# Paddy weeding robot

**Who and why**
- Family rice farms that want to stop using herbicide and have no time to weed by hand.
- We are a start-up. The first machines must be in farmers' hands this season, and will change after it.

**What it is**
- A small battery robot that straddles one row of young rice in a flooded field. It keeps new weeds down on both sides, follows the row unaided and turns at its end.

**Field**
- Rows 300 mm apart.
- Plants up to 340 mm high and 70 mm across must pass under it unharmed.
- Soft mud under 50 to 100 mm of water, with ruts and clods.

**Targets**
- 10 machines a year.
- At most 480 mm wide, 630 mm long and 520 mm high.
- At most 10 kg, so that one person can lift it over a bund.
- At least 18 m/min along the row.
- 3 hours on a charge.
- Supply below 25 V DC.
- Electrics above the water withstand hosing (IP65); anything lower stays dry inside through a full run.
- One button stops the wheels, whatever the program does.
- Charging without opening a box.
- Opened and repaired with hand tools.

**Cost**
- Middle-priced. Cost matters, but less than a quick start and easy changes.

**Making**
- We have a general workshop for metal, plastics and wood, with printers and a welding bench. Local firms offer sheet work, casting, moulding, heat treatment, grinding, coating and circuit boards.

The designer's answer:

## What the mud asks for

I expect about 8.8 kg, or 86 N, with the centre of mass some 63 mm behind the driven axle. I want a steady thrust of half the weight, 43 N, and twice that for short pulls. At 18 m/min plus slip, a wheel of 93 mm radius must turn at well over 31 rpm.

The middle of the gap between rows lies 150 mm from the robot's centre, so the weeding wheels belong there. Their paddles run from 133 to 163 mm. They tear out young weeds and cloud the water, which takes light from the rest.

## Two driven wheels and two loose rotors

Four driven wheels would double the motors and shaft seals. A plain skid would plough. I drive two wheels, steer by their difference in speed, and carry the tail on two free bladed rotors 204 mm behind.

The rotors carry 86 × 63/204 = 26.6 N and must slide sideways in a turn. At a friction of 1 that takes 26.6 × 0.204 = 5.4 N m. The wheels give 2 × 22 N × 0.148 m = 6.5 N m at rated torque.

## Keeping the motor dry and the robot narrow

A motor in line with the wheel would lie 93 mm above the floor, under water in a full field. It would also be too wide: 48 mm to the case, 102 of motor, 20 of shaft and 44 of bearing unit make 214 mm before the wheel begins. Another 33 for disc and paddles gives 494 mm overall.

So the motor sits above the wheel, its axis 250 mm up, and a toothed belt comes down to the axle. The motor box clears the wheel by 26 mm, and the width is 428 mm.

The gearmotor gives 1.55 N m at 50 rpm. Pulleys of 18 and 24 teeth turn that into 2.07 N m and 37.5 rpm: 22 N per wheel, and 21.9 m/min without slip. The drivers limit the current, which caps the wheel at about 4 N m.

Rated belt pull is 1.55 N m / 14.3 mm = 108 N, and about 210 N at the peak. A gearhead shaft should not carry that. The motor pulley therefore runs between two bearings of its own, and the shaft floats in a D-shaped bore. An aluminium strut inside the belt's loop takes the pull from the motor plate to the axle's bearing housing, so the plastic case does not have to.

The axle runs in two 6000 bearings, 22 mm apart at their centres. The belt loads them most: its peak pull of 210 N, 19.5 mm inboard, puts 210 × 41.5/22 = 396 N on the inner one. Even doubled for the belt's preload, that is under half this size's static rating of about 1.9 kN. Silt is the real enemy. A V-ring flings it off, and a double-lip seal behind it runs on a hardened and ground 14 mm land.

## A frame that rice can pass through

Four hoops of 9.5 mm square aluminium bar stand along the row, two on each side, and cross bars join them above it. Bending each from one bar at 31 mm radius would stretch the outer skin by 4.76/31 = 15%, more than I trust 6061-T6 to take. Welding would soften and warp them. Each hoop is therefore two legs, a rail and two milled corners, with half laps and two M3 screws per joint. Any piece can be changed alone.

If a rotor catches on a clod at the height of its axle, the peak thrust of 43 N per side would travel up and over the hoop. That puts 43 × 276/2, about 6 N m, on each rear lap, or over 400 N on each screw. A side beam from the foot of the drive case to the rear legs takes it directly. It also carries the rotor's bushes.

## Boxes for ten machines

Moulds make no sense for twenty drive cases. Welded sheet would still need a bored bearing seat and a flat rim. I mill the cases from PVC blocks: 3 mm walls, a thicker rim for the lid screws, and thick floor only round the axle. Foam gaskets are squeezed from 3 to 2 mm against bosses round the screws, so nobody can overtighten them.

Control, battery and compass boxes are bought IP67 enclosures with their holes cut. Most sheet parts are laser-cut 5052 aluminium, bent where needed; the rotors' stars are stainless. Turned parts are aluminium or stainless steel. Arms and posts are milled acetal, in which steel pins run without bushes.

## Feeling the plants

A camera would face glare, splashes and leaves that look like weeds. I use capacitive electrodes on two heads ahead of the wheels: a long one toward the straddled row, a short one toward the next. The long ones measure 132 mm, and their inner ends stand 76 mm apart. At 110 mm they would leave 107, and a plant could brush a case before an electrode touched it, as the screw heads on the cases are 82 apart. A compass holds the heading and counts the turn. It sits on the deck's tail, 223 mm behind the motors' axis.

The electrodes must stay clear of the water. On a single pivot a head would tilt by 60 degrees over its travel. Two 90 mm links make a parallelogram, so it stays level while it swings 30 degrees each way and rises 90 mm. A foam float carries it. I estimate 148 cm³ of displacement below the electrodes for a load of 135 g, a thin margin that needs trimming in a tank. It leaves the electrodes some 2 mm above still water, so larger head floats are needed.

## Soft spots

Four foam floats hang low at front and rear. Each holds about half a litre, so all four lift some 20 N. They cannot float the robot, but they slow its sinking.

## Power and wiring

Two 7.4 V, 6 Ah packs in series give 14.8 V and 89 Wh, one on each side for balance. Each has a fuse and a capped charging socket. Corrugated conduits lead to the control box on top. The stop button has two break contacts: one cuts the motor relay's coil, and the other puts both motor drivers to sleep through a gate. The two knobs share their supply leads, which leaves poles for the second contact in the lid's plug.

## Assembly and service

Deck, cross bars and hoops come first, then the drives, built on the bench and set on dowels. Side beams, wheels, floats, arms and battery boxes follow. The control and compass boxes and the conduits come next, and the remaining lids last. The drive-case lids face each other 86 mm apart, enough for an L-key, so the belt can be set with the drives in place.

## Check against the brief

- **Passage, 70 × 340 mm:** the sizes fit on firm ground, with 76 mm between the long electrodes and 378 mm under the compass screws; missed in deep mud. Steering has only 3 mm a side; whether plants suffer from touching the electrodes must be tested, and thin soft sleeves put over the electrodes if so, as guards would narrow the gap. Where the wheels sink more than 38 mm, the tallest leaves brush those screws. Longer legs must lift the deck by what a sinking trial in mud asks; the height limit leaves 55 mm, and tipping gets easier.
- **Next rows:** met. Their leaves begin 265 mm out; the robot ends at 214.
- **Size:** met at 428 × 570 × 465 mm. The length is 558 at rest and grows when the arms are level.
- **Mass, 10 kg:** met at an estimated 8.8 kg, though over my own budget of 7.5. The packs take 0.66 of it; 4 Ah ones would take 0.44.
- **Speed, 18 m/min:** to be tested. It allows 18% slip; more would call for a larger motor pulley, which costs thrust.
- **3 hours:** to be tested. 89 Wh at a mean 19 W is 4.7 hours, and lasts 3 hours at up to 29 W. Steady rated thrust takes 2 × 12 V × 1.35 A = 32 W, or 2.7 hours, so a mean near that needs larger packs. The motors' heat in their closed boxes has yet to be worked out. Packs of 4 Ah would last 3.1 hours, with almost no reserve for the drag of lower front floats.
- **Below 25 V:** met, 14.8 V nominal and 16.8 V fully charged.
- **Water depth and sealing:** to be tested. Of the boxes, only the drive cases reach into the water. The lid's switches are IP65, and so are its potentiometers; common ones with a sealed bush have no rating. A robot lying upside down may still leak, as IP65 covers jets but not immersion; only IP67 controls would cure that.
- **Stop button:** to be tested. Each of the two paths has its own break contact, as a single one that stuck would defeat both.
- **Charging closed:** met, through the capped socket on each battery box's inboard side.
- **Hand tools:** partly met. Every box opens and every unit comes off with them, but bearings are pressed in and floats are glued to their plates. Spare bearing units and floats on plates could be swapped whole; whether that will do is a question for the farms, still open.
- **Weeding, row following and turning:** to be tested.
- **Ten a year, the first this season:** not shown. It takes no moulds or dies, only drilling jigs, but workshop hours and delivery times must be added up.
- **Cost:** not costed; parts and labour must be priced before release.

Weak spots:
- With the mass 223 mm high and 63 mm behind the axle, it tips forward on a 16 degree downslope, so ruts that steep are missed. Lower front floats must catch it there, in ruts and in reverse; how low has to be worked out from the sinking trial, as floats that lie in the mud plough like a skid, and they will drag more.
- Full reverse torque, 8 N m from both wheels together, exceeds the 5.4 N m that holds the tail down. The controller therefore eases off in reverse while the compass module, which also feels tilt, shows the tail lifting.
- A fast drop into a deep rut may pitch it onto its heads; the lower front floats must be sized for that too.

The model below does not have the longer legs, the lower front floats or the larger head floats yet. Please release no machine until the sinking trial and the tank have set their sizes and all three are changed.

design.py (build123d, millimetres) builds the pieces and their assembly, and ends with product, the parts list, where each made piece names the folder of its shop programs. Part 1 of 4:

FILE: design.py
"""Row-straddling paddy field weeding robot. +x is the robot's left, -y its front; the motors' axis lies over y = 0."""

import math
from collections import defaultdict
from functools import cache

from build123d import *

WIDTH, LENGTH, HEIGHT = 428, 558, 465
M3, M4 = 3.4, 4.5  # clearance holes
PAN_HEAD = {3: (5.6, 2.4), 4: (8, 3.1)}  # ISO 7045
BUTTON_HEAD = {3: (5.7, 1.65, 2), 4: (7.6, 2.2, 2.5)}  # ISO 7380, with the key's size
WASHER_T = 0.8  # ISO 7089 M4, wherever a nut or cap screw bears on PVC
WIDE_WASHER_D, WIDE_WASHER_T = 12, 1  # ISO 7093 M4
DOWEL_D, DOWEL_L, DOWEL_SEAT = 3, 10, 2.98  # ISO 2338, pressed half its length into a tight hole
DOWEL_DEPTH = DOWEL_L / 2 + 1
LEAD = 0.4  # lead-in chamfer
EDGE_BREAK = 0.3  # on cut sheet that is too limp to be tumbled
GASKET, GASKET_SET = 3, 2  # closed-cell EPDM foam as cut, and squeezed by a third
STOP_D, STOP_PLAY = {3: 5.5, 4: WIDE_WASHER_D}, 0.3  # round each screw a boss passes through the gasket, and sets its squeeze
SEALING_WASHER = 1  # under each screw or spacer that goes through the floor of an enclosure
FLOOR_SPACER, SMALL_WASHER_T = (8, 8, 6), 0.5  # M3: its length, stud and thread; ISO 7089 M3
CLINCH_HOLE, CLINCH_NUT, CLINCH_SHANK, STANDOFF_L = 4.2, (6.3, 1.5), 0.9, 6  # self-clinching M3 nuts and standoffs
THIN, LIGHT, MEDIUM, THICK, HEAVY, PLATE = 0.91, 1.21, 1.52, 1.9, 2.28, 3.04  # stock sheet

# Wheels and belt drive
WHEEL_R = 93
AXLE_Y, AXLE_Z = -16, WHEEL_R
BELT_PITCH, BELT_LENGTH, BELT_W, BELT_BACK, PITCH_DEPTH = 5, 420, 15, 1.7, 0.57  # HTD 420-5M-15
MOTOR_TEETH, AXLE_TEETH = 18, 24
GROOVE_R, GROOVE_DEPTH, GROOVE_FLARE, TOOTH_TIP_R = 1.6, 2.16, 6, 0.45  # HTD 5M pulley groove
BELT_CENTRES = 157.4
MOTOR_Z = AXLE_Z + math.sqrt(BELT_CENTRES**2 - AXLE_Y**2)
BELT_LEAN = math.asin(-AXLE_Y / BELT_CENTRES)
PULLEY_X, PULLEY_W, RIM_T, RIM_H, AXLE_HUB_D, PULLEY_RECESS = 58, 17, 1.5, 2, 14, (17, 29, 12)
MOTOR_D, GEARHEAD_L, MOTOR_L, MOTOR_PILOT, MOTOR_PCD, SHAFT_D, SHAFT_L, SHAFT_FLAT = 36, 42, 99, (22, 2), 28, 8, 20, 3
SMALL_BEARING, SMALL_SEAT_D, SMALL_JOURNAL_D, SMALL_LIP_D, COLLAR_D = (12, 21, 5), 20.99, 12.01, 18, 14.5  # 6801-2RS in K7 and on k5
SHAFT_PLAY, PULLEY_BORE, PULLEY_GRIP = 0.1, 8.5, 17
PILLAR_AF, PILLAR_L, PILLAR_PITCH, PILLAR_THREAD, PILLAR_STUD = 7, 30, 44, 10, 16
MOTOR_PLATE_T, MOTOR_PLATE_HUB, MOTOR_PLATE_ARM, MOTOR_SCREW_HOLE, TENSION = 8, 38, 12, 3.2, 3
BRIDGE_D, BRIDGE_LIP, BRIDGE_FOOT, BRIDGE_SCREW, BRIDGE_DOWELS, BRIDGE_SINK, BRIDGE_FILLET = 27, 1.5, (16.5, 38), 27, (20, 34), 6, 4.5
DOWEL_SLOT_W, DOWEL_SLOT_TRAVEL = 3.02, 1  # the bridge's outer dowel lies in a slot
STRUT_EYE, STRUT_NECK, STRUT_RIB, STRUT_START, STRUT_LAP = 37, 40, (6, 12), 24, (12, 28)  # pairs: width, and depth or length
STRUT_SCREWS, MOTOR_PLATE_TAIL = (48, 60), (66, 21)  # from the motor's axis; length and width
AXLE_D, SEAL_LAND_D, AXLE_THREAD = 10, 14, 11
SHOULDER_D, SEAL_LEAD = 12.5, 1.5  # the abutment of a sealed 6000 bearing; behind it the seal's lead-in rises to the land
BEARING_D, BEARING_W, BEARING_X = 26, 8, (82, 104)  # 6000-2RS
SEAT_D, JOURNAL_D, STUB_D = 25.99, 10.01, 9.98  # M7 and k5 for the bearings; pulley and hub slide on
RACE_SPACER = (25.9, 23)
SHAFT_SEAL_D, SHAFT_SEAL_W, SHIELD_D, SHIELD_T = 22, 7, 15, 1.5
V_RING_D, V_RING_W, V_RING_BORE, HUB_RECESS_D = 20, 4.5, 13.5, 23  # V-14A, stretched over the land
HOUSING_X, HOUSING_L, HOUSING_D, HOUSING_NOSE_D, FLANGE_D, FLANGE_FLATS, FLANGE_T, FLANGE_PCD = 78, 44, 32, 30, 56, 44, 4, 48
CIRCLIP_D, CIRCLIP_T, CIRCLIP_GROOVE = 27.2, 1.2, 1.3  # DIN 472 26
O_RING, O_GROOVE = (32, 2), (37.2, 1.55)
KEY, KEY_L, KEY_SEAT, KEY_SEAT_W, KEYWAY_TO = 3, 12, 1.8, 2.98, 6.4  # DIN 6885 A 3 x 3 in a P9 seat
END_WASHER_D, END_GAP, LOCK_WASHER_T = 16, 0.5, 0.5
HUB_X, HUB_L, HUB_D, HUB_FLANGE_D, HUB_FLANGE_T, HUB_PCD = 124, 20, 20, 42, 6, 30
DISC_X = HUB_X + HUB_FLANGE_T
SPOKES, SPOKE_W, WINDOW_R = 6, 12, (27, 73)
PADDLES, PADDLE_W, PADDLE_L = 12, 30, 60
TAB_R, TAB_W, TAB_L, TAB_HOLES = 77.5, 24, 25, (10.5, 19.5)

# Drive case and motor box
CASE_X, CASE_DEPTH, CASE_W, CASE_L, CASE_Z, CASE_LID, CASE_INSET = 48, 73, 88, 256, 186, 3, 5
CASE_OUT = CASE_X + CASE_DEPTH
CASE_ROWS = 5
CASE_WALL, CASE_FILLET = 3, 18.5
RIM_WALL, RIM_DEPTH, RIM_BOSS, RIM_BLEND, RIM_CORNER = 4, 12, 7, 11, 20  # the rim swells round each screw, so that the gasket is as wide there as between them
MOUNT_BOSSES = [(298, -42, 15), (198, -48, 20), (74, 42, 15)]  # z, y and radius: behind both blocks and the side beam
MOUNT_PITCH, INSERT_D, INSERT_L = 13, 6, 8  # each mount has two M4 screws in steel inserts
PAD_T, PAD_TOP, MOTOR_HOLE = 11, 124.5, 42
CASE_VENT, DRAIN, DRAIN_THREAD = (72, 278), (90, 22), 10  # x and z in the rear wall; x and y in the bottom, where it thickens toward the rear
LID_THREAD, FLANGE_THREAD = 8, 7
MOTOR_BOX_W, MOTOR_BOX_H, MOTOR_BOX_Z, MOTOR_BOX_CORNER, MOTOR_BOX_INSET = 86, 80, 252, 24, 6
MOTOR_BOX_X = CASE_OUT + GASKET_SET
MOTOR_BOX_L = WIDTH / 2 - PAN_HEAD[3][1] - CASE_LID - GASKET_SET - MOTOR_BOX_X
MOTOR_ENTRY_X = 143
MOTOR_FACE_X = CASE_OUT - CASE_WALL - WIDE_WASHER_T - PILLAR_L
MOTOR_PLATE_X = MOTOR_FACE_X - MOTOR_PLATE_T

# Frame of 3/8 inch square bar. Each hoop is two legs, a rail and two corners; seams and pairs of screws mark its half laps
BAR, HOOP_X, CORNER_R, LAP, LAP_HOLES, LAP_HOLE = 9.525, (60, 93), 31, 26, (6, 20), 3.2
LEGS_X = sum(HOOP_X) / 2
BLOCKS = {"Upper block": (304, (7,)), "Lower block": (205, (7, 23))}  # height of its cap screws; how far below them the legs' screws lie
BLOCK_DEPTH, BLOCK_END, BLOCK_SINK, BLOCK_FLANGE = 17.462, 5, 5.5, 32
BLOCK_W = HOOP_X[1] - HOOP_X[0] - BAR
BLOCK_SCREW_Z = [z - drop for z, drops in BLOCKS.values() for drop in drops]
FRONT_Y, REAR_Y = -CASE_W / 2 - BLOCK_DEPTH + BAR / 2, 193
FRONT_FACE, REAR_FACE, OUTER_FACE = FRONT_Y - BAR / 2, REAR_Y + BAR / 2, HOOP_X[1] + BAR / 2
KNOB_H, BOX_H = 11, 60
BOX_Z = HEIGHT - KNOB_H - BOX_H
RAIL_Z = BOX_Z - 1.5 * BAR
LEG_TOP, RAIL_START = RAIL_Z - CORNER_R, FRONT_Y + CORNER_R
RAIL_L, SPARE_HOLE_Y = REAR_Y - CORNER_R - RAIL_START, (30, 69, 131)
FRONT_LEG_END, REAR_LEG_END = 177, 80
BOX_Y = 64
CROSS_Y, DECK_SCREW_X, BOX_SCREW_X = (BOX_Y - 52, BOX_Y + 52), 23, 34
HANGER_Y, HANGER_END, HANGER_THREAD, BATTERY_SCREW_Z = 101, 226, 8, (235, 301)
DECK_T, DECK_NECK, DECK_WIDE, DECK_WIDE_Y, DECK_TAIL, DECK_WINDOW = MEDIUM, 54, 66, 190, 28, (76, 76)
FRONT_PLATE_Z, FRONT_PLATE_SCREW_Z = (220, 280), (232, 266)
REAR_PLATE_Z, REAR_PLATE_SCREW_Z, REAR_FLANGE, REAR_FLANGE_SCREW_Z = (280, 372), (290, 312), 22, 338

# Side beams: each ties the foot of a drive case to the rear legs, and carries a rotor
BEAM_X, BEAM_Z, BEAM_COVER, BEAM_INSET = 52, (58, 113), 3, 4
BEAM_WALL, BEAM_END, BEAM_FILLET, BEAM_BOSS, BEAM_SCREW_Z, BEAM_BOLT_Z, DRIVER_HOLE = 3, 8, 6.5, 3.5, 78, 94, 5
BEAM_W, BEAM_L = OUTER_FACE - BEAM_X, REAR_Y - BAR / 2 - CASE_W / 2

# Floats
FRONT_FLOAT_Z, REAR_FLOAT_Z, FLOAT_ROUND, FLOAT_CHAMFER = (60, 174), (56, 140), 12, 4
BOW_Y, FLOAT_RAKE = -119, (24, 62, 130)  # the bow sweeps back: how far, from what height, on what radius
FLOAT_SEAM = 0.8
FRONT_FLOAT = [(44, -CASE_W / 2), (44, -90), (62, BOW_Y), (98, BOW_Y), (122, -82), (122, -CASE_W / 2)]
NOSE_Y = -242
TAIL_Y = NOSE_Y + LENGTH
REAR_FLOAT = [(42, 202), (82, 202), (82, 254), (114, 288), (114, TAIL_Y), (42, TAIL_Y)]
FLOAT_CORNER = (40, 18, 18, 40), 14
FLOAT_PLATE_L, FLOAT_PLATE_NOSE, FLOAT_PLATE_H, FLOAT_SCREW_H = 54, 10, 20, 13
TAIL_PLATE_L, TAIL_PLATE_X, TAIL_PLATE_ROOT = 98, (50, 82), 14

# Rear rotors
ROTOR_R, ROTOR_X, BLADE_H, STAR_ARM = 60, 103, (8, 12), (13, 6)  # pairs: at the root, and at the tip
ROTOR_Y = REAR_Y - BAR / 2
BLADES, BLADE_ROOT, STAR_R = 8, 32, 22
ROTOR_SHAFT_D, ROTOR_FLANGE_D, ROTOR_FLANGE_T, ROTOR_PCD, ROTOR_SPIGOT, ROTOR_PLAY = 7.94, 28, 4, 21, (12, 2.5), 0.25
ROTOR_BUSH, BUSH_FLANGE, BUSH_GRIP, ROTOR_BOSS = (8, 10, 10), (15, 1), 0.05, 12  # ISO 3547 flanged bush

# Sensor arms and heads
ARM_X, ARM_Y, ARM_Z, LINK_L, LINK_BAR, ARM_SWING = 136, -84, (228, 271), 90, 12, 30
LUG_REACH, FORK_W, TONGUE_W, TONGUE_L, PIVOT_D, PIN_D = 12, 3.4, 4.6, 15, 4, 3.9
SWING = math.radians(ARM_SWING)
FORK_L = (LUG_REACH + LINK_BAR / 2 * math.sin(SWING)) / math.cos(SWING)  # the fork's root meets the lug at both ends of the swing
PIN_HEAD, PIN_GRIP, PIN_GROOVE, PIN_TAIL = (7, 1.5), 12.2, (3.2, 0.8), 1.2
POST_Y, POST_DROP = ARM_Y - LINK_L * math.cos(SWING), LINK_L * math.sin(SWING)
HEAD_Z, POST_W, POST_SLOT, POST_SLOT_END = 104, 18, 5, 13
FOOT_L, FOOT_W, FOOT_H, FOOT_BASE, FOOT_PLAY = 36, 20, 14, 4, 0.1
FOOT_SCREW_Z = HEAD_Z + (FOOT_H + FOOT_BASE) / 2
HEAD_TIP, HEAD_REAR, HEAD_IN, HEAD_OUT, HEAD_CLIP, HEAD_FLANGE, ELECTRODE_DROP = 45, 35, 73, 39, 6, 12, 7
PERFORATION, PERFORATION_PITCH = 3.2, 6
FOOT_HOLES, EARTH_HOLE = [(0, -2 * PERFORATION_PITCH), (0, 2 * PERFORATION_PITCH)], (-PERFORATION_PITCH, 5 * PERFORATION_PITCH)
INSULATOR_AF, INSULATOR_L, INSULATOR_THREAD, ELECTRODE_H, ELECTRODE_START = 5.5, 10, 6, 10, -5
ELECTRODES = {"Long electrode": (135, 132, (25, 90)), "Short electrode": (45, 64, (19, 47))}  # heading from the tip, length, screws
HEAD_FLOAT_STEP, HEAD_FLOAT_INSET, HEAD_FLOAT_LEAD, HEAD_FLOAT_CORNER, NUT_POCKET = 12, 6.5, 4, 7, (7, 6)
HEAD_FLOAT_H, HEAD_BOW, HEAD_RAKE = 50, 18, 30  # from both front edges, this far down, the hull slopes back at this angle to the travel
WIRE_D, WIRE_BEND, WIRE_Z, WIRE_GRIP, WIRE_HOLE = 1.6, 3, (136, 103, 86), 17, 2
WIRE_SCREWS, WIRE_THREAD = (4.5, -4.5), 7  # two screws in the post's outer side clamp the wire
POST_CLIP_Z, PLATE_CLIP, CLIP_HOLE = 205, (HOOP_X[0] + 16.5, 275), 3

# Enclosures
TONGUE, LID_GROOVE, LID_LIP, LID_SEAL = (1.2, 2), (2, 3.5), 1.2, 2  # pairs: width and height
BOX_W, BOX_L, BOX_R, BOX_WALL, BOX_LID, BOX_LID_TOP, BOX_SCREWS, BOX_BOSS, BOX_SINK = 175, 125, 6, 2.8, 10, 3, (160, 110), 8, (9, 3.5)
BOX_BASE = BOX_H - BOX_LID
ENTRY_Z, ENTRY_X, SIDE_ENTRY_Y, COMPASS_ENTRY_Z = 422, 50, BOX_Y - 33, 407
CONTROL_Y, CONTROL_PITCH, BUTTON_HOLE, POT_HOLE, CONTROL_DEPTH = 29, 25, 16, 10, 27
CONTROL_X = [(2.5 - k) * CONTROL_PITCH for k in range(6)]
BOARD_W, BOARD_L, BOARD_T, BOARD_HOLE, BOARD_REAR_Y, POWER_PIN_HOLE = 152, 88, 1.6, 3.2, 38, 1.7
BOARD_PLATE_RISE, BOARD_PLATE_EDGE, BOARD_PLATE_WINDOW, BOARD_PLATE_WINDOW_Y = BOX_WALL + SEALING_WASHER, 6, (90, 26), 20
DRIVERS, GAP_PAD = [(34, -15), (-34, -15)], (20, 20, 5)  # under each motor driver a soft pad leads the heat into the board plate
BOARD_RISE = BOARD_PLATE_RISE + STANDOFF_L
BOARD_TOP = BOX_Z + BOARD_RISE + BOARD_T
DISPLAY_W, DISPLAY_L, DISPLAY_Y, DISPLAY_HOLES, DISPLAY_RISE = 122, 44, -12, (115, 37), 35
DISPLAY_SCREWS = [(i * DISPLAY_HOLES[0] / 2, DISPLAY_Y + j * DISPLAY_HOLES[1] / 2) for i in (1, -1) for j in (1, -1)]
BOARD_SCREWS = [(i * DISPLAY_HOLES[0] / 2, BOARD_REAR_Y) for i in (1, -1)]
CORNER_THREAD = 11  # the lid screws' nuts
LOOM_Y, LOOM_Z, LOOM_PITCH, LOOM_TIES, LOOM_TIE = BOX_Y + 16.4, BOX_Z + 54, (1.05, 1.1), (-52, 2), (2.5, 0.8)  # the blue wires to the lid lie in rows of four
PACK_BOX, PACK_BOX_Y, PACK_BOX_Z, PACK_BASE, PACK_LID, PACK_WALL, PACK_R = 156, 139, 286, 50, 17.4, 2.4, 3
PACK_SPACER = 3  # clears the heads of the hoop's screws
PACK_BOX_X = OUTER_FACE + PACK_SPACER
PACK_BAND, PACK_SCREWS, PACK_BOSS, PACK_SINK, PACK_ENTRY = (1.2, 3.6), 143, 8, (8.6, 8), (130, 184)
PACK, PACK_PLAY, PAD, PAD_PITCH, PAD_SET = (135, 45, 30), 1, (24, 18), 70, 2.2  # foam pads lie behind, under and at both ends of the pack, with play at each end
SHELF_Z, TRAY_H, TRAY_SCREW_Z, TRAY_SCREW_PITCH = 226, 96, (281, 314), 56
TRAY_RISE = PACK_WALL + SEALING_WASHER + FLOOR_SPACER[0]
TRAY_SHELF, TRAY_END, STRAP_W, STRAP_T, STRAP_SLOT = (30, 28), (24, 22), 20, 1.2, (24, 5)  # pairs: length and reach
FUSE_AT, SOCKET_AT, SOCKET_HOLES, SOCKET_POLES = (139, 288), (102, 300), 24, (8.2, 15.4)  # y and z; the pack plugs into an XT30 (2+2) socket
CHARGE_AT, PACK_VENT_AT = (146, 346), (119, 346)  # in the floor, which faces inboard
COMPASS_W, COMPASS_L, COMPASS_Y, COMPASS_BASE, COMPASS_LID, COMPASS_R, COMPASS_WALL = 52, 50, 223, 33, 8, 5, 2.4
COMPASS_SCREW, COMPASS_BOSS, COMPASS_FOOT, COMPASS_SINK = (20.5, 19.5), 5, (-16, 15), (6.4, 2.6)
MODULE, MODULE_Y, MODULE_HOLES = (24, 16, 1.6), 4, 17
MODULE_RISE = COMPASS_WALL + SEALING_WASHER + FLOOR_SPACER[0]
COMPASS_Z = RAIL_Z + BAR / 2
# Conduit fittings: thread, body, height, flange, conduit's outside, its bore, rib pitch, lock nut across flats
FITTINGS = {"thin": (12, 16, 23, 16, 10, 7, 2.6, 15), "arm": (16, 22, 27, 27, 10, 7, 2.6, 20), "thick": (25, 35, 28, 33, 19, 15, 3.8, 30)}
FITTING_THREAD, LOCK_NUT, CUFF = 10, 4, 8
POWER, CORE, SIGNAL, SCREENED = 2, 1.6, 1, 1.4  # wires of 0.75, 0.33 and 0.14 mm2, and a miniature coaxial lead
# Plugs on the board, all outside the display's outline: series, poles, x, y, turn. Series: pitch, width, height
SERIES = {"VH": (3.96, 8.5, 16.5), "XH": (2.5, 5.8, 9.8)}
PLUGS = {
    "left pack": ("VH", 2, ENTRY_X, 27, 180), "right pack": ("VH", 2, -ENTRY_X, 27, 0),
    "power": ("VH", 3, 68, -12, 0),  # its middle pole is empty, so that neither it nor a pack's plug closes a circuit on the other's header
    "left motor": ("XH", 2, 68, SIDE_ENTRY_Y - BOX_Y, 90), "right motor": ("XH", 2, -68, SIDE_ENTRY_Y - BOX_Y, 90),
    "left head": ("XH", 5, ENTRY_X, -39, 0), "right head": ("XH", 5, -ENTRY_X, -39, 180),
    "compass": ("XH", 4, 0, 36, 0), "display": ("XH", 4, -27, 23, 0), "panel": ("XH", 12, -71, -7, 90),
}

LOW = (Align.CENTER, Align.CENTER, Align.MIN)
HIGH = (Align.CENTER, Align.CENTER, Align.MAX)


# ---------------------------------------------------------------- features that many pieces share


def at(x=0, y=0, z=0, z_dir=(0, 0, 1), x_dir=None):
    return Plane((x, y, z), x_dir=x_dir or ((0, 0, 1) if z_dir[0] else (1, 0, 0)), z_dir=z_dir).location


def sideways(x, y, z, way=1):
    """A place whose z points across the robot and whose x points up."""
    return at(x, y, z, (way, 0, 0))


def ring_of(pcd, count, start=0):
    return [(pcd / 2 * math.cos(a), pcd / 2 * math.sin(a)) for a in (math.radians(start + k * 360 / count) for k in range(count))]


def corners(w, l):
    return [(i * w / 2, j * l / 2) for i in (1, -1) for j in (1, -1)]


def turned(*outline):
    """A body of revolution about z through (r, z) corners."""
    with BuildPart() as part:
        with BuildSketch(Plane.XZ):
            Polygon(*outline, align=None)
        revolve(axis=Axis.Z)
    return part.part


def bush(outside, bore, length, lead=LEAD):
    r, b = outside / 2, bore / 2
    if not lead:
        return turned((b, 0), (r, 0), (r, length), (b, length))
    return turned((b + lead, 0), (r - lead, 0), (r, lead), (r, length - lead), (r - lead, length), (b + lead, length), (b, length - lead), (b, lead))


def tap_drill(d):
    return {3: 2.5, 4: 3.3, 6: 5}[d]


def drill_depth(d, thread):
    return thread + {3: 1.5, 4: 2, 6: 2.5}[d]


def drilled(d, depth):
    """A blind hole that goes down from z = 0, with the drill's point."""
    return turned((0, 0), (d / 2, 0), (d / 2, -depth), (0, -depth - d / 2 / math.tan(math.radians(59))))


def dowel_hole(d):
    """Reamed down from z = 0, with the pilot drill's run-on and point."""
    r, depth = (DOWEL_D - 0.2) / 2, DOWEL_DEPTH
    return turned((0, 0), (d / 2, 0), (d / 2, -depth), (r, -depth), (r, -depth - 1), (0, -depth - 1 - r / math.tan(math.radians(59))))


def blind_thread(d, thread):
    """A tapped hole that goes down from z = 0, with the tap drill's run-on and point."""
    r, depth = tap_drill(d) / 2, drill_depth(d, thread)
    return turned((0, 0), (d / 2, 0), (d / 2, -thread), (r, -thread), (r, -depth), (0, -depth - r / math.tan(math.radians(59))))


def bend(t, length, quadrant):
    """A right-angle bend of inside radius t that runs along z; its centre is the origin."""
    with BuildPart() as part:
        with BuildSketch():
            Circle(2 * t)
            Circle(t, mode=Mode.SUBTRACT)
            Rectangle(2 * t, 2 * t, align=tuple(Align.MIN if s > 0 else Align.MAX for s in quadrant), mode=Mode.INTERSECT)
        extrude(amount=length)
    return part.part


def mirrored(piece):
    with BuildPart() as part:
        add(piece)
        mirror(about=Plane.XZ, mode=Mode.REPLACE)
    return part.part


def flat(sketch, thickness):
    with BuildPart() as part:
        extrude(sketch, amount=thickness, dir=(0, 0, 1))
    return part.part


def frame_with_bosses(w, l, radius, bosses, blend):
    """The room inside a box: a rectangle less its screw bosses (x, y, r), with blended corners."""
    walls = lambda v: (abs(abs(v.X) - w / 2) < 1e-4) + (abs(abs(v.Y) - l / 2) < 1e-4)
    with BuildSketch() as room:
        Rectangle(w, l)
        for x, y, r in bosses:
            with Locations((x, y)):
                Circle(r, mode=Mode.SUBTRACT)
        fillet([v for v in room.vertices() if walls(v) == 1], blend)
        if radius:
            fillet([v for v in room.vertices() if walls(v) == 2], radius)
    return room.sketch


def grown(room, by):
    with BuildSketch() as face:
        add(room)
        offset(amount=by)
    return face.sketch


def bearing_seat():
    """For a 6801 bearing: it goes down from z = 0, to a lip that touches only the outer ring."""
    r, lip, w = SMALL_SEAT_D / 2, SMALL_LIP_D / 2, SMALL_BEARING[2]
    return turned((0, 0), (r + LEAD, 0), (r, -LEAD), (r, -w), (lip, -w), (lip, -2 * w), (0, -2 * w))


def gasket(w, l, radius, room, screws, d):
    with BuildSketch() as face:
        RectangleRounded(w, l, radius)
        add(room, mode=Mode.SUBTRACT)
        with Locations(*screws):
            Circle((STOP_D[d] + STOP_PLAY) / 2, mode=Mode.SUBTRACT)
    return flat(face.sketch, GASKET)


def stop_boss(d):
    """Hangs under z = 0, round a screw of diameter d."""
    outside, bore = STOP_D[d] / 2, {3: M3, 4: M4}[d] / 2
    return turned((bore, -GASKET_SET), (outside, -GASKET_SET), (outside, 0), (bore, 0))


# ---------------------------------------------------------------- frame


def bar(length, laps=(), across=(), fore_and_aft=()):
    """Square bar along z. Half laps lose the side toward -x; holes (z, d) go along x or y."""
    with BuildPart() as part:
        Box(BAR, BAR, length, align=LOW)
        across = list(across)
        for end, way in laps:
            with Locations((-BAR / 2, 0, end + way * LAP / 2)):
                Box(BAR, BAR, LAP, mode=Mode.SUBTRACT)
            across += [(end + way * s, LAP_HOLE) for s in LAP_HOLES]
        for holes, turn in ((across, (0, 90, 0)), (fore_and_aft, (90, 0, 0))):
            for z, d in holes:
                with Locations((0, 0, z)):
                    Cylinder(d / 2, BAR, rotation=turn, mode=Mode.SUBTRACT)
    return part.part


@cache
def make_hoop_corner():
    with BuildPart() as part:
        with BuildSketch():
            Circle(CORNER_R + BAR / 2)
            Circle(CORNER_R - BAR / 2, mode=Mode.SUBTRACT)
            Rectangle(2 * CORNER_R, 2 * CORNER_R, rotation=-45, align=Align.MIN, mode=Mode.INTERSECT)
        extrude(amount=BAR / 2, both=True)
        with BuildSketch() as tongues:
            for way in (1, -1):
                with Locations(Rot(0, 0, 45 * way) * Pos(CORNER_R, 0)):
                    with Locations((0, way * (LAP - LEAD) / 2)):
                        Rectangle(BAR, LAP - LEAD)
                    with Locations(*[(0, way * s) for s in LAP_HOLES]):
                        Circle(3 / 2, mode=Mode.SUBTRACT)
        extrude(tongues.sketch, amount=BAR / 2, dir=(0, 0, -1))
    return part.part


@cache
def make_top_rail():
    return bar(RAIL_L, [(0, 1), (RAIL_L, -1)], fore_and_aft=[(y - RAIL_START, M3) for y in (*CROSS_Y, HANGER_Y, *SPARE_HOLE_Y)])


@cache
def make_front_leg():
    length, up = LEG_TOP - FRONT_LEG_END, lambda z: z - FRONT_LEG_END
    plates = [(up(z), 4) for z in FRONT_PLATE_SCREW_Z] + [(up(FRONT_FLOAT_Z[1] + FLOAT_SCREW_H), 3)]
    return bar(length, [(length, -1)], [(up(z), M3) for z in BLOCK_SCREW_Z], plates)


@cache
def make_rear_leg():
    length, up = LEG_TOP - REAR_LEG_END, lambda z: z - REAR_LEG_END
    plates = [(up(z), 3) for z in (*REAR_PLATE_SCREW_Z, REAR_FLOAT_Z[1] + FLOAT_SCREW_H)]
    return bar(length, [(length, -1)], [(up(z), 4) for z in BATTERY_SCREW_Z], plates + [(up(BEAM_BOLT_Z), M4)])


@cache
def make_cross_bar():
    holes = [(x, 3) for x in (*HOOP_X, DECK_SCREW_X)] + [(BOX_SCREW_X, 4)]
    return bar(2 * OUTER_FACE, across=[(OUTER_FACE + way * x, d) for x, d in holes for way in (1, -1)])


@cache
def make_hanger():
    length = RAIL_Z - BAR / 2 - HANGER_END
    with BuildPart() as part:
        add(bar(length, across=[(z - HANGER_END, 4) for z in BATTERY_SCREW_Z]))
        with Locations((0, 0, length)):
            add(blind_thread(3, HANGER_THREAD), mode=Mode.SUBTRACT)
    return part.part


MOUNT_SCREWS = [(0, way * MOUNT_PITCH / 2) for way in (1, -1)]


def case_block(name):
    """Stands between the front legs, with a shoulder behind each, and carries the drive case. z runs from the case to the front, x up."""
    drops = BLOCKS[name][1]
    with BuildPart() as part:
        with Locations((-drops[-1] / 2, 0, 0)):
            Box(drops[-1] + 2 * BLOCK_END, BLOCK_W, BLOCK_DEPTH, align=LOW)
            Box(drops[-1] + 2 * BLOCK_END, BLOCK_FLANGE, BLOCK_DEPTH - BAR, align=LOW)
        with Locations(*[(x, y, BLOCK_DEPTH) for x, y in MOUNT_SCREWS]):
            CounterBoreHole(M4 / 2, 7.5 / 2, BLOCK_SINK)
        with Locations(*[at(-drop, way * BLOCK_W / 2, BLOCK_DEPTH - BAR / 2, (0, way, 0)) for drop in drops for way in (1, -1)]):
            add(blind_thread(3, HANGER_THREAD), mode=Mode.SUBTRACT)
        with Locations(at(-drops[0], 0, 0, (0, 0, -1))):
            add(dowel_hole(DOWEL_SEAT), mode=Mode.SUBTRACT)
    return part.part


def make_upper_block():
    return case_block("Upper block")


def make_lower_block():
    return case_block("Lower block")


# The beam's origin is on the rotor's axis, at its inboard face: x is up, y forward and z outward
BEAM_BOTTOM, BEAM_TOP = (z - ROTOR_R for z in BEAM_Z)
COVER_SCREWS = [(x, y) for x in (BEAM_BOTTOM + BEAM_INSET, BEAM_TOP - BEAM_INSET) for y in (BEAM_L - BEAM_INSET, BEAM_L / 2)]
COVER_SCREWS += [(x, BEAM_INSET) for x in (BEAM_TOP - BEAM_INSET, (BEAM_BOLT_Z + BEAM_SCREW_Z) / 2 - ROTOR_R)]
BEAM_MOUNT_Z = [LEGS_X - BEAM_X + y for _, y in MOUNT_SCREWS]


def beam_side():
    with BuildSketch() as face:
        with Locations((BEAM_BOTTOM, 0)):
            Rectangle(BEAM_TOP - BEAM_BOTTOM, BEAM_L, align=Align.MIN)
    return face.sketch


@cache
def make_side_beam_left():
    """An open frame, closed on the side of the rice by its cover. A driver reaches the case's screws through the rear wall."""
    with BuildSketch() as face:
        add(beam_side())
        Circle(ROTOR_BOSS)
        fillet([v for v in face.vertices() if abs(Vector(v).length - ROTOR_BOSS) < 1e-4 and v.Y > -1e-4], BEAM_FILLET)
    middle = (BEAM_BOTTOM + BEAM_TOP) / 2, BEAM_L / 2
    bosses = [(x, y, BEAM_BOSS) for x, y in COVER_SCREWS if y == middle[1]] + [(0, 0, ROTOR_BOSS)]
    room = frame_with_bosses(BEAM_TOP - BEAM_BOTTOM - 2 * BEAM_WALL, BEAM_L - 2 * BEAM_END, BEAM_FILLET, [(x - middle[0], y - middle[1], r) for x, y, r in bosses], BEAM_FILLET)
    with BuildPart() as part:
        with BuildSketch():
            add(face.sketch)
            with Locations(middle):
                add(room, mode=Mode.SUBTRACT)
        extrude(amount=BEAM_W)
        add(turned((0, 0), *[(ROTOR_BUSH[1] / 2 + more, z) for more, z in ((LEAD, 0), (0, LEAD), (0, BEAM_W - LEAD), (LEAD, BEAM_W))], (0, BEAM_W)), mode=Mode.SUBTRACT)
        with Locations(*[at(x, y, 0, (0, 0, -1)) for x, y in COVER_SCREWS]):
            add(blind_thread(3, LID_THREAD), mode=Mode.SUBTRACT)
        holes = [(BEAM_SCREW_Z, y, z, d) for y, d in ((BEAM_L, M4), (0, DRIVER_HOLE)) for z in BEAM_MOUNT_Z] + [(BEAM_BOLT_Z, 0, x - BEAM_X, M4) for x in HOOP_X]
        for height, y, z, d in holes:
            with Locations((height - ROTOR_R, y, z)):
                Cylinder(d / 2, 3 * BEAM_END, rotation=(90, 0, 0), mode=Mode.SUBTRACT)
    return part.part


def make_side_beam_right():
    return mirrored(make_side_beam_left())


@cache
def make_beam_cover():
    """Turned over, it serves the other side."""
    with BuildSketch() as face:
        add(beam_side())
        Circle(ROTOR_BOSS, mode=Mode.SUBTRACT)
        with Locations(*COVER_SCREWS):
            Circle(M3 / 2, mode=Mode.SUBTRACT)
    return flat(face.sketch, BEAM_COVER)


DECK_SCREWS = [(i * DECK_SCREW_X, y) for i in (1, -1) for y in CROSS_Y]
COMPASS_FEET = [(i * COMPASS_FOOT[0], i * COMPASS_FOOT[1]) for i in (1, -1)]
MODULE_SCREWS = [(i * MODULE_HOLES / 2, MODULE_Y) for i in (1, -1)]


@cache
def make_deck():
    front, tail = CROSS_Y[0] - BAR / 2 - 1, COMPASS_Y + COMPASS_L / 2
    side = [(DECK_NECK, front), (DECK_NECK, DECK_WIDE_Y - DECK_WIDE + DECK_NECK), (DECK_WIDE, DECK_WIDE_Y), (DECK_TAIL, tail)]
    with BuildSketch() as face:
        Polygon(*side, *[(-x, y) for x, y in side[::-1]], align=None)
        fillet(face.vertices(), 2)
        with Locations((0, BOX_Y)):
            RectangleRounded(*DECK_WINDOW, 8, mode=Mode.SUBTRACT)
        with Locations(*DECK_SCREWS, *[(x, COMPASS_Y + y) for x, y in COMPASS_FEET + MODULE_SCREWS]):
            Circle(M3 / 2, mode=Mode.SUBTRACT)
    return flat(face.sketch, DECK_T)


@cache
def make_front_plate_left():
    """Ties the front legs together; its lug carries the sensor arm. The origin is on the legs' front face."""
    (z0, z1), t = FRONT_PLATE_Z, PLATE
    inner, fold, reach = HOOP_X[0] - BAR / 2 - 1, ARM_X - 1.5 * t, FRONT_FACE - ARM_Y + LUG_REACH
    with BuildPart() as part:
        with BuildSketch(Plane.XZ):
            with Locations((inner, z0)):
                Rectangle(fold - inner, z1 - z0, align=Align.MIN)
            with Locations(*[(x, z) for x in HOOP_X for z in FRONT_PLATE_SCREW_Z]):
                Circle(M4 / 2, mode=Mode.SUBTRACT)
            with Locations(PLATE_CLIP):
                Circle(CLIP_HOLE / 2, mode=Mode.SUBTRACT)
        extrude(amount=t)
        with Locations((fold, -2 * t, z0)):
            add(bend(t, z1 - z0, (1, 1)))
        with BuildSketch(Plane.YZ.offset(ARM_X - t / 2)) as lug:
            with Locations((-reach, z0)):
                Rectangle(reach - 2 * t, z1 - z0, align=Align.MIN)
            fillet(lug.vertices().group_by(Axis.X)[0], 2)
            with Locations(*[(ARM_Y - FRONT_FACE, z) for z in ARM_Z]):
                Circle(PIVOT_D / 2, mode=Mode.SUBTRACT)
        extrude(amount=t)
    return part.part


def make_front_plate_right():
    return mirrored(make_front_plate_left())


@cache
def make_rear_plate_left():
    """Ties the rear legs together; its flange backs the battery box. The origin is on the legs' rear face."""
    (z0, z1), t = REAR_PLATE_Z, MEDIUM
    inner, fold = HOOP_X[0] - BAR / 2, PACK_BOX_X - 2 * t
    with BuildPart() as part:
        with BuildSketch(Plane.XZ):
            with Locations((inner, z0)):
                Rectangle(fold - inner, z1 - z0, align=Align.MIN)
            with Locations(*[(x, z) for x in HOOP_X for z in REAR_PLATE_SCREW_Z]):
                Circle(M3 / 2, mode=Mode.SUBTRACT)
        extrude(amount=-t)
        with Locations((fold, 2 * t, z0)):
            add(bend(t, z1 - z0, (1, -1)))
        with BuildSketch(Plane.YZ.offset(PACK_BOX_X - t)) as flange:
            with Locations((2 * t, z0)):
                Rectangle(REAR_FLANGE - 2 * t, z1 - z0, align=Align.MIN)
            fillet(flange.vertices().group_by(Axis.X)[-1], 2)
            with Locations((REAR_FLANGE / 2, REAR_FLANGE_SCREW_Z)):
                Circle(M3 / 2, mode=Mode.SUBTRACT)
        extrude(amount=t)
    return part.part


def make_rear_plate_right():
    return mirrored(make_rear_plate_left())


def float_plate(outline, y0, y1):
    """An angle that lies on a float and reaches along x; its upright is screwed to a pair of legs."""
    t, half = HEAVY, (HOOP_X[1] - HOOP_X[0]) / 2
    with BuildPart() as part:
        with BuildSketch() as face:
            Polygon((2 * t, y0), *outline, (2 * t, y1), align=None)
            fillet([v for v in face.vertices() if v.X > 2 * t + 1], 2)
        extrude(amount=t)
        with Locations(at(2 * t, y1, 2 * t, (0, -1, 0))):
            add(bend(t, y1 - y0, (-1, -1)))
        with BuildSketch(Plane.YZ) as upright:
            with Locations((y0, 2 * t)):
                Rectangle(y1 - y0, FLOAT_PLATE_H - 2 * t, align=Align.MIN)
            fillet(upright.vertices().group_by(Axis.Y)[-1], 2)
            with Locations((half, FLOAT_SCREW_H), (-half, FLOAT_SCREW_H)):
                Circle(M3 / 2, mode=Mode.SUBTRACT)
        extrude(amount=t)
    return part.part


@cache
def make_front_float_plate():
    w, l, c = OUTER_FACE - LEGS_X, FLOAT_PLATE_L, FLOAT_PLATE_NOSE
    return float_plate([(l - c, -w), (l, c - w), (l, w - c), (l - c, w)], -w, w)


@cache
def make_rear_float_plate_left():
    outer, (inner, edge) = LEGS_X - OUTER_FACE, (LEGS_X - x for x in TAIL_PLATE_X)
    return float_plate([(TAIL_PLATE_ROOT, outer), (TAIL_PLATE_ROOT + edge - outer, edge), (TAIL_PLATE_L, edge), (TAIL_PLATE_L, inner)], outer, inner)


def make_rear_float_plate_right():
    return mirrored(make_rear_float_plate_left())


# ---------------------------------------------------------------- floats


def bow_sweep():
    """The arc along which the bow sweeps back, seen from the side: x is the robot's y, and y its z."""
    with BuildLine() as line:
        RadiusArc((BOW_Y - 1, FLOAT_RAKE[1]), (BOW_Y + FLOAT_RAKE[0], 0), -FLOAT_RAKE[2])
    return line.edge()


@cache
def make_front_float_left():
    with BuildPart() as part:
        with BuildSketch() as plan:
            Polygon(*FRONT_FLOAT, align=None)
            for corner, radius in zip(FRONT_FLOAT[1:], FLOAT_CORNER[0]):
                fillet(plan.vertices().sort_by_distance((*corner, 0))[0], radius)
        extrude(amount=FRONT_FLOAT_Z[1] - FRONT_FLOAT_Z[0])
        bow = lambda level: [e for e in part.edges().group_by(Axis.Z)[level] if e.center().Y < -CASE_W / 2 - 1]
        fillet(bow(0), FLOAT_ROUND)
        chamfer(bow(-1), FLOAT_CHAMFER)
        sweep_back = bow_sweep()
        with BuildSketch(Plane.YZ):
            with BuildLine():
                add(sweep_back)
                Polyline(sweep_back @ 1, ((sweep_back @ 0).X, 0), sweep_back @ 0)
            make_face()
        extrude(amount=WIDTH / 2, mode=Mode.SUBTRACT)
        with BuildSketch(Plane.XY.offset(FLOAT_RAKE[1])):
            add(plan.sketch)
            add(grown(plan.sketch, -FLOAT_SEAM), mode=Mode.SUBTRACT)
        extrude(amount=FLOAT_SEAM, mode=Mode.SUBTRACT)
    return part.part


def make_front_float_right():
    return mirrored(make_front_float_left())


@cache
def make_rear_float_left():
    with BuildPart() as part:
        with BuildSketch() as plan:
            Polygon(*REAR_FLOAT, align=None)
            fillet(plan.vertices(), FLOAT_CORNER[1])
        extrude(amount=REAR_FLOAT_Z[1] - REAR_FLOAT_Z[0])
        fillet(part.edges().group_by(Axis.Z)[0], FLOAT_ROUND)
    return part.part


def make_rear_float_right():
    return mirrored(make_rear_float_left())


# ---------------------------------------------------------------- drive case and motor box (x up, z outward)

CASE_ROW_X = [(k / (CASE_ROWS - 1) - 0.5) * (CASE_L - 2 * CASE_INSET) for k in range(CASE_ROWS)]
CASE_SCREWS = [(x, j * (CASE_W / 2 - CASE_INSET)) for x in CASE_ROW_X for j in (1, -1)] + [(CASE_ROW_X[0], 0), (CASE_ROW_X[-1], 0)]
FLANGE_SCREWS, MOTOR_SCREWS, PILLARS = ring_of(FLANGE_PCD, 4, 45), ring_of(MOTOR_PCD, 4, 45), corners(PILLAR_PITCH, PILLAR_PITCH)
MOTOR_BOX_SCREWS = corners(MOTOR_BOX_H - 2 * MOTOR_BOX_INSET, MOTOR_BOX_W - 2 * MOTOR_BOX_INSET)


CASE_AXLE, CASE_MOTOR = (AXLE_Z - CASE_Z, -AXLE_Y), (MOTOR_Z - CASE_Z, 0)
# Places on the case's outside, with z pointing out of the wall
CASE_INSERTS = [at(z - CASE_Z, j * CASE_W / 2, LEGS_X - CASE_X + y, (0, j, 0)) for z, j in [(z, 1) for z, _ in BLOCKS.values()] + [(BEAM_SCREW_Z, -1)] for _, y in MOUNT_SCREWS]
CASE_DOWELS = [at(z - drops[0] - CASE_Z, CASE_W / 2, LEGS_X - CASE_X, (0, 1, 0)) for z, drops in BLOCKS.values()]
CASE_VENT_AT = at(CASE_VENT[1] - CASE_Z, -CASE_W / 2, CASE_VENT[0] - CASE_X, (0, -1, 0))
DRAIN_AT = sideways(-CASE_L / 2, -DRAIN[1], DRAIN[0] - CASE_X, -1)


@cache
def case_mouth():
    bosses = [(x, y, RIM_BOSS) for x, y in CASE_SCREWS if x in CASE_ROW_X[1:-1] or not y]
    return frame_with_bosses(CASE_L - 2 * RIM_WALL, CASE_W - 2 * RIM_WALL, RIM_CORNER, bosses, RIM_BLEND)


@cache
def case_room():
    """Under the rim the walls are thinner, but for the bosses that take the screws which hold the case."""
    return frame_with_bosses(CASE_L - 2 * CASE_WALL, CASE_W - 2 * CASE_WALL, CASE_FILLET, [(z - CASE_Z, -y, r) for z, y, r in MOUNT_BOSSES], CASE_FILLET)


@cache
def make_drive_case_left():
    pad = CASE_DEPTH - PAD_T
    with BuildPart() as part:
        Box(CASE_L, CASE_W, CASE_DEPTH, align=LOW)
        extrude(case_mouth(), amount=RIM_DEPTH, dir=(0, 0, 1), mode=Mode.SUBTRACT)
        with BuildSketch(Plane.XY.offset(RIM_DEPTH)):
            add(case_room())
        extrude(amount=pad - RIM_DEPTH, mode=Mode.SUBTRACT)
        with BuildSketch(Plane.XY.offset(pad)) as well:  # the floor stays thick only round the axle
            add(case_room())
            with Locations((PAD_TOP - CASE_Z, 0)):
                Rectangle(CASE_L, CASE_W, align=(Align.MIN, Align.CENTER), mode=Mode.INTERSECT)
            fillet(well.vertices().group_by(Axis.X)[0], CASE_FILLET)
        extrude(amount=PAD_T - CASE_WALL, mode=Mode.SUBTRACT)
        with Locations((*CASE_AXLE, pad)):
            Cylinder(HOUSING_D / 2, PAD_T, align=LOW, mode=Mode.SUBTRACT)
            Cylinder(O_GROOVE[0] / 2, O_GROOVE[1], align=LOW, mode=Mode.SUBTRACT)
            with Locations(*[at(x, y, 0, (0, 0, -1)) for x, y in FLANGE_SCREWS]):
                add(blind_thread(3, FLANGE_THREAD), mode=Mode.SUBTRACT)
        with Locations((*CASE_MOTOR, pad)):
            Cylinder(MOTOR_HOLE / 2, PAD_T, align=LOW, mode=Mode.SUBTRACT)
            with Locations(*PILLARS):
                Cylinder(M4 / 2, PAD_T, align=LOW, mode=Mode.SUBTRACT)
        with Locations(*[at(x, y, 0, (0, 0, -1)) for x, y in CASE_SCREWS]):
            add(blind_thread(3, LID_THREAD), mode=Mode.SUBTRACT)
        with Locations(*CASE_INSERTS):
            add(blind_thread(INSERT_D, INSERT_L + 1), mode=Mode.SUBTRACT)
        with Locations(*CASE_DOWELS):
            add(drilled(DOWEL_D, DOWEL_L / 2 + 2), mode=Mode.SUBTRACT)
        for place, radius, depth in ((CASE_VENT_AT, entry_r("thin"), CASE_WALL), (DRAIN_AT, 4 / 2, DRAIN_THREAD + 2)):
            with Locations(place):
                Cylinder(radius, depth, align=HIGH, mode=Mode.SUBTRACT)
    return part.part


def make_drive_case_right():
    return mirrored(make_drive_case_left())


def lid(w, l, screws):
    with BuildPart() as part:
        Box(w, l, CASE_LID, align=LOW)
        with Locations(*screws):
            Cylinder(M3 / 2, CASE_LID, align=LOW, mode=Mode.SUBTRACT)
            add(stop_boss(3))
    return part.part


@cache
def make_case_lid():
    return lid(CASE_L, CASE_W, CASE_SCREWS)


@cache
def make_case_gasket():
    return gasket(CASE_L, CASE_W, 1, case_mouth(), CASE_SCREWS, 3)


def motor_box_mouth():
    with BuildSketch() as room:
        RectangleRounded(MOTOR_BOX_H - 2 * RIM_WALL, MOTOR_BOX_W - 2 * RIM_WALL, MOTOR_BOX_CORNER)
    return room.sketch


MOTOR_BOX_FEET = [(MOTOR_Z - MOTOR_BOX_Z + x, y) for x, y in PILLARS]


def motor_opening():
    with BuildSketch() as hole:
        with Locations((MOTOR_Z - MOTOR_BOX_Z, 0)):
            Circle(MOTOR_HOLE / 2)
    return hole.sketch


@cache
def make_motor_box():
    with BuildPart() as part:
        Box(MOTOR_BOX_H, MOTOR_BOX_W, MOTOR_BOX_L, align=LOW)
        with BuildSketch(Plane.XY.offset(MOTOR_BOX_L)):
            add(motor_box_mouth())
        extrude(amount=-RIM_DEPTH, mode=Mode.SUBTRACT)
        with BuildSketch(Plane.XY.offset(CASE_WALL)):
            RectangleRounded(MOTOR_BOX_H - 2 * CASE_WALL, MOTOR_BOX_W - 2 * CASE_WALL, CASE_FILLET)
        extrude(amount=MOTOR_BOX_L - RIM_DEPTH - CASE_WALL, mode=Mode.SUBTRACT)
        extrude(motor_opening(), amount=CASE_WALL, mode=Mode.SUBTRACT)
        with Locations(*MOTOR_BOX_FEET):
            Cylinder(M4 / 2, CASE_WALL, align=LOW, mode=Mode.SUBTRACT)
            add(stop_boss(4))
        with Locations(*[(x, y, MOTOR_BOX_L) for x, y in MOTOR_BOX_SCREWS]):
            add(blind_thread(3, LID_THREAD), mode=Mode.SUBTRACT)
        with Locations(sideways(MOTOR_BOX_H / 2, 0, MOTOR_ENTRY_X - MOTOR_BOX_X)):
            Cylinder(entry_r("thin"), CASE_WALL, align=HIGH, mode=Mode.SUBTRACT)
    return part.part


@cache
def make_motor_box_lid():
    return lid(MOTOR_BOX_H, MOTOR_BOX_W, MOTOR_BOX_SCREWS)


@cache
def make_motor_lid_gasket():
    return gasket(MOTOR_BOX_H, MOTOR_BOX_W, 1, motor_box_mouth(), MOTOR_BOX_SCREWS, 3)


@cache
def make_motor_box_gasket():
    return gasket(MOTOR_BOX_H, MOTOR_BOX_W, 1, motor_opening(), MOTOR_BOX_FEET, 4)


# ---------------------------------------------------------------- drive train


PILOT_SEAT = (MOTOR_PILOT[0] + 0.05, MOTOR_PILOT[1] + 0.1)
BRIDGE_HEAD = BRIDGE_LIP + SMALL_BEARING[2]
BRIDGE_X = PULLEY_X - RIM_T - BRIDGE_HEAD

BRIDGE_H = MOTOR_PLATE_X - BRIDGE_X
TAIL_HOLES = [(-s * math.cos(BELT_LEAN), j * s * math.sin(BELT_LEAN)) for s in STRUT_SCREWS for j in (1, -1)]  # both ways, so that the plate serves either side


@cache
def make_motor_plate():
    """The gearhead sits in its outer face, and a bearing of the motor pulley in its inner face, z = 0. Its tail carries the bridge, and stands on the belt strut."""
    ear = (MOTOR_PLATE_ARM + TENSION) / 2
    with BuildPart() as part:
        with BuildSketch() as face:
            Circle(MOTOR_PLATE_HUB / 2)
            for place in PILLARS:
                SlotCenterPoint((0, 0), place, 2 * ear)
            Rectangle(*MOTOR_PLATE_TAIL, align=(Align.MAX, Align.CENTER))
            with Locations((-PILLAR_PITCH / 2, 0)):  # the lower arms and the tail are one web
                Rectangle(2 * ear, PILLAR_PITCH)
            fillet([v for v in face.vertices() if Vector(v).length < MOTOR_PLATE_HUB / 2 + 0.01 or abs(abs(v.Y) - MOTOR_PLATE_TAIL[1] / 2) < 1e-4], BRIDGE_FILLET)
            for places, d in ((MOTOR_SCREWS, MOTOR_SCREW_HOLE), ([(-BRIDGE_SCREW, 0), *TAIL_HOLES], 4), ([(-r, 0) for r in BRIDGE_DOWELS], DOWEL_SEAT)):
                with Locations(*places):
                    Circle(d / 2, mode=Mode.SUBTRACT)
            with Locations(*PILLARS):
                SlotCenterToCenter(TENSION, M4, mode=Mode.SUBTRACT)  # sets the belt's tension
        extrude(amount=MOTOR_PLATE_T)
        add(bearing_seat(), rotation=(0, 180, 0), mode=Mode.SUBTRACT)
        with Locations((0, 0, MOTOR_PLATE_T)):
            Cylinder(PILOT_SEAT[0] / 2, PILOT_SEAT[1], align=HIGH, mode=Mode.SUBTRACT)
    return part.part


@cache
def make_bearing_bridge():
    """Holds the motor pulley's second bearing. Its foot stands inside the belt's loop, so that the belt slides on over it.
    The inner dowel locates it in a reamed hole; the outer one only keeps it from turning, in a slot along the line of both."""
    with BuildPart() as part:
        with BuildSketch() as face:
            Circle(BRIDGE_D / 2)
            Rectangle(BRIDGE_FOOT[1], MOTOR_PLATE_ARM, align=(Align.MAX, Align.CENTER))
            fillet([v for v in face.vertices() if -BRIDGE_D / 2 < v.X < 0], BRIDGE_FILLET)
        extrude(amount=BRIDGE_H)
        with Locations((-BRIDGE_FOOT[0], 0, BRIDGE_HEAD)):
            Box(2 * BRIDGE_D, BRIDGE_D, BRIDGE_H, align=(Align.MIN, Align.CENTER, Align.MIN), mode=Mode.SUBTRACT)
        with Locations((0, 0, BRIDGE_HEAD)):
            add(bearing_seat(), mode=Mode.SUBTRACT)
        with Locations(at(-BRIDGE_SCREW, 0, 0, (0, 0, -1))):
            CounterBoreHole(M4 / 2, 7.5 / 2, BRIDGE_SINK)
        with Locations((-BRIDGE_DOWELS[0], 0, BRIDGE_H)):
            add(dowel_hole(DOWEL_D), mode=Mode.SUBTRACT)
        with BuildSketch(Plane.XY.offset(BRIDGE_H)):
            with Locations((-BRIDGE_DOWELS[1], 0)):
                SlotCenterToCenter(DOWEL_SLOT_TRAVEL, DOWEL_SLOT_W)
        extrude(amount=-DOWEL_DEPTH, mode=Mode.SUBTRACT)
    return part.part


STRUT_SLOTS = [(BELT_CENTRES - s, 0) for s in STRUT_SCREWS]


def strut_outline():
    rib, (lap_w, lap_l), lap = STRUT_RIB[0], STRUT_LAP, BELT_CENTRES - sum(STRUT_SCREWS) / 2
    with BuildSketch() as face:
        Circle(STRUT_EYE / 2)
        Rectangle(lap, rib, align=(Align.MIN, Align.CENTER))
        with Locations((lap, 0)):
            SlotOverall(lap_l, lap_w)
        fillet([v for v in face.vertices() if abs(abs(v.Y) - rib / 2) < 1e-4], BRIDGE_FILLET)
    return face.sketch


@cache
def make_belt_strut():
    """Takes the belt's pull from the motor plate straight to the bearing housing, past the case's floor.
    Its eye stands on z = 0, round the housing's nose; its rib hangs under z = 0, in the belt's loop, and laps the plate's tail."""
    rib_depth = STRUT_RIB[1]
    with BuildPart() as part:
        with BuildSketch(Plane.XY.offset(-rib_depth)):
            add(strut_outline())
            Circle(HOUSING_NOSE_D / 2, mode=Mode.SUBTRACT)
            with Locations(*STRUT_SLOTS):
                SlotCenterToCenter(TENSION, M4, mode=Mode.SUBTRACT)
        extrude(amount=rib_depth + MOTOR_PLATE_T)
        with Locations((STRUT_NECK, 0)):
            Box(BELT_CENTRES, STRUT_EYE, MOTOR_PLATE_T, align=(Align.MIN, Align.CENTER, Align.MIN), mode=Mode.SUBTRACT)
        with Locations((STRUT_START, 0)):
            Box(BELT_CENTRES, 2 * STRUT_EYE, rib_depth, align=(Align.MAX, Align.CENTER, Align.MAX), mode=Mode.SUBTRACT)
        with Locations((0, 0, MOTOR_PLATE_T)):
            Cone(HOUSING_NOSE_D / 2, HOUSING_NOSE_D / 2 + LEAD, LEAD, align=HIGH, mode=Mode.SUBTRACT)
    return part.part


def pulley_r(teeth):
    return teeth * BELT_PITCH / (2 * math.pi) - PITCH_DEPTH


@cache
def pulley_grooves(teeth):
    """Each groove has a round root and flanks that flare, and runs out into the rounded tips of the teeth."""
    r = pulley_r(teeth)
    with BuildSketch() as groove:
        with BuildLine():
            root = CenterArc((r - GROOVE_DEPTH + GROOVE_R, 0), GROOVE_R, 90 + GROOVE_FLARE, 180 - 2 * GROOVE_FLARE)
            flanks = [PolarLine(root @ end, GROOVE_DEPTH, way * GROOVE_FLARE) for end, way in ((0, 1), (1, -1))]
            Line(flanks[0] @ 1, flanks[1] @ 1)
        make_face()
    with BuildSketch() as wheel:
        Circle(r)
        with PolarLocations(0, teeth):
            add(groove.sketch, mode=Mode.SUBTRACT)
        fillet([v for v in wheel.vertices() if abs(Vector(v).length - r) < 1e-4], TOOTH_TIP_R)
    with BuildSketch() as grooves:
        Circle(r + 1)
        add(wheel.sketch, mode=Mode.SUBTRACT)
    return grooves.sketch


AXLE_PULLEY_L = BEARING_X[0] - PULLEY_X
PULLEY_COLLAR = MOTOR_PLATE_X - PULLEY_X
PULLEY_ENDS = (-RIM_T - SMALL_BEARING[2], PULLEY_COLLAR + SMALL_BEARING[2] - END_GAP)


def d_bore():
    with BuildSketch() as face:
        Circle((SHAFT_D + SHAFT_PLAY) / 2)
        with Locations((SHAFT_FLAT + SHAFT_PLAY / 2, 0)):
            Rectangle(SHAFT_D, SHAFT_D, align=(Align.MIN, Align.CENTER), mode=Mode.SUBTRACT)
    return face.sketch


@cache
def make_motor_pulley():
    """Runs between two bearings of its own, which take the belt's pull. The gearhead's shaft floats in a D-shaped bore, and gives only torque."""
    r, journal, collar, b, (low, high) = pulley_r(MOTOR_TEETH), SMALL_JOURNAL_D / 2, COLLAR_D / 2, PULLEY_BORE / 2, PULLEY_ENDS
    outside = [(journal - LEAD, low), (journal, low + LEAD), (journal, -RIM_T), (collar, -RIM_T), (collar, 0), (r, 0), (r, PULLEY_W), (collar, PULLEY_W), (collar, PULLEY_COLLAR), (journal, PULLEY_COLLAR), (journal, high - LEAD), (journal - LEAD, high)]
    with BuildPart() as part:
        add(turned(*outside, (b + LEAD, high), (0, high - b - LEAD), (0, high - PULLEY_GRIP), (b, high - PULLEY_GRIP), (b, low)))
        extrude(pulley_grooves(MOTOR_TEETH), amount=PULLEY_W, mode=Mode.SUBTRACT)
        extrude(d_bore(), amount=high, dir=(0, 0, 1), mode=Mode.SUBTRACT)
    return part.part


def keyway(length):
    with BuildPart() as part:
        Box(KEYWAY_TO, KEY, length, align=(Align.MIN, Align.CENTER, Align.MIN))
    return part.part


@cache
def make_axle_pulley():
    """The belt is guided between its rim and the belt flange."""
    r, b, hub, back, top = pulley_r(AXLE_TEETH), AXLE_D / 2, AXLE_HUB_D / 2 + 1.5, PULLEY_W + RIM_T, AXLE_PULLEY_L
    with BuildPart() as part:
        add(turned((b, 0), (r, 0), (r, PULLEY_W), (r + RIM_H, PULLEY_W), (r + RIM_H, back), (hub, back), (hub, top - 1), (hub - 1, top), (b + LEAD, top), (b, top - LEAD)))
        extrude(pulley_grooves(AXLE_TEETH), amount=PULLEY_W, mode=Mode.SUBTRACT)
        add(bush(PULLEY_RECESS[1], PULLEY_RECESS[0], PULLEY_RECESS[2], 0), mode=Mode.SUBTRACT)
        add(keyway(top), mode=Mode.SUBTRACT)
    return part.part


@cache
def make_belt_flange():
    return bush(round(2 * (pulley_r(AXLE_TEETH) + RIM_H)), M4, HEAVY, 0)


HOUSING_FLANGE_Z = CASE_OUT - PAD_T - FLANGE_T - HOUSING_X
HOUSING_SHOULDER_Z = BEARING_X[1] + BEARING_W - HOUSING_X
CIRCLIP_Z = BEARING_X[0] - HOUSING_X
SPIGOT_PLAY = 0.04


@cache
def make_bearing_housing():
    """Both bearing seats and the seal's are bored from the inner end; the V-ring runs on the outer end's face. The belt strut sits on its nose."""
    r, seat, seal, f, end = (HOUSING_D - SPIGOT_PLAY) / 2, SEAT_D / 2, SHAFT_SEAL_D / 2, HOUSING_FLANGE_Z, HOUSING_L
    nose, step = (HOUSING_NOSE_D - SPIGOT_PLAY) / 2, MOTOR_FACE_X - HOUSING_X
    outside = [(nose - LEAD, 0), (nose, LEAD), (nose, step), (r, step), (r, f), (FLANGE_D / 2, f), (FLANGE_D / 2, f + FLANGE_T), (r, f + FLANGE_T), (r, end - 1), (r - 1, end)]
    inside = [(SHIELD_D / 2, end), (SHIELD_D / 2, end - SHIELD_T), (seal, end - SHIELD_T), (seal, HOUSING_SHOULDER_Z + LEAD), (seal + LEAD, HOUSING_SHOULDER_Z), (seat, HOUSING_SHOULDER_Z), (seat, LEAD), (seat + LEAD, 0)]
    with BuildPart() as part:
        add(turned(*outside, *inside))
        with Locations((0, 0, CIRCLIP_Z)):
            Cylinder(CIRCLIP_D / 2, CIRCLIP_GROOVE, align=HIGH, mode=Mode.SUBTRACT)
        Box(FLANGE_FLATS, FLANGE_FLATS, end, align=LOW, mode=Mode.INTERSECT)
        with Locations(*[(x, y, f) for x, y in FLANGE_SCREWS]):
            Cylinder(M3 / 2, FLANGE_T, align=LOW, mode=Mode.SUBTRACT)
    return part.part


SPACER_BORE, SPACER_L = 10.2, BEARING_X[1] - BEARING_X[0] - BEARING_W


@cache
def make_bearing_spacer():
    return bush(AXLE_HUB_D, SPACER_BORE, SPACER_L)


@cache
def make_race_spacer():
    """Between the outer rings, so that the shoulder and the circlip hold both."""
    return bush(*RACE_SPACER, SPACER_L)


AXLE_X = PULLEY_X + END_GAP
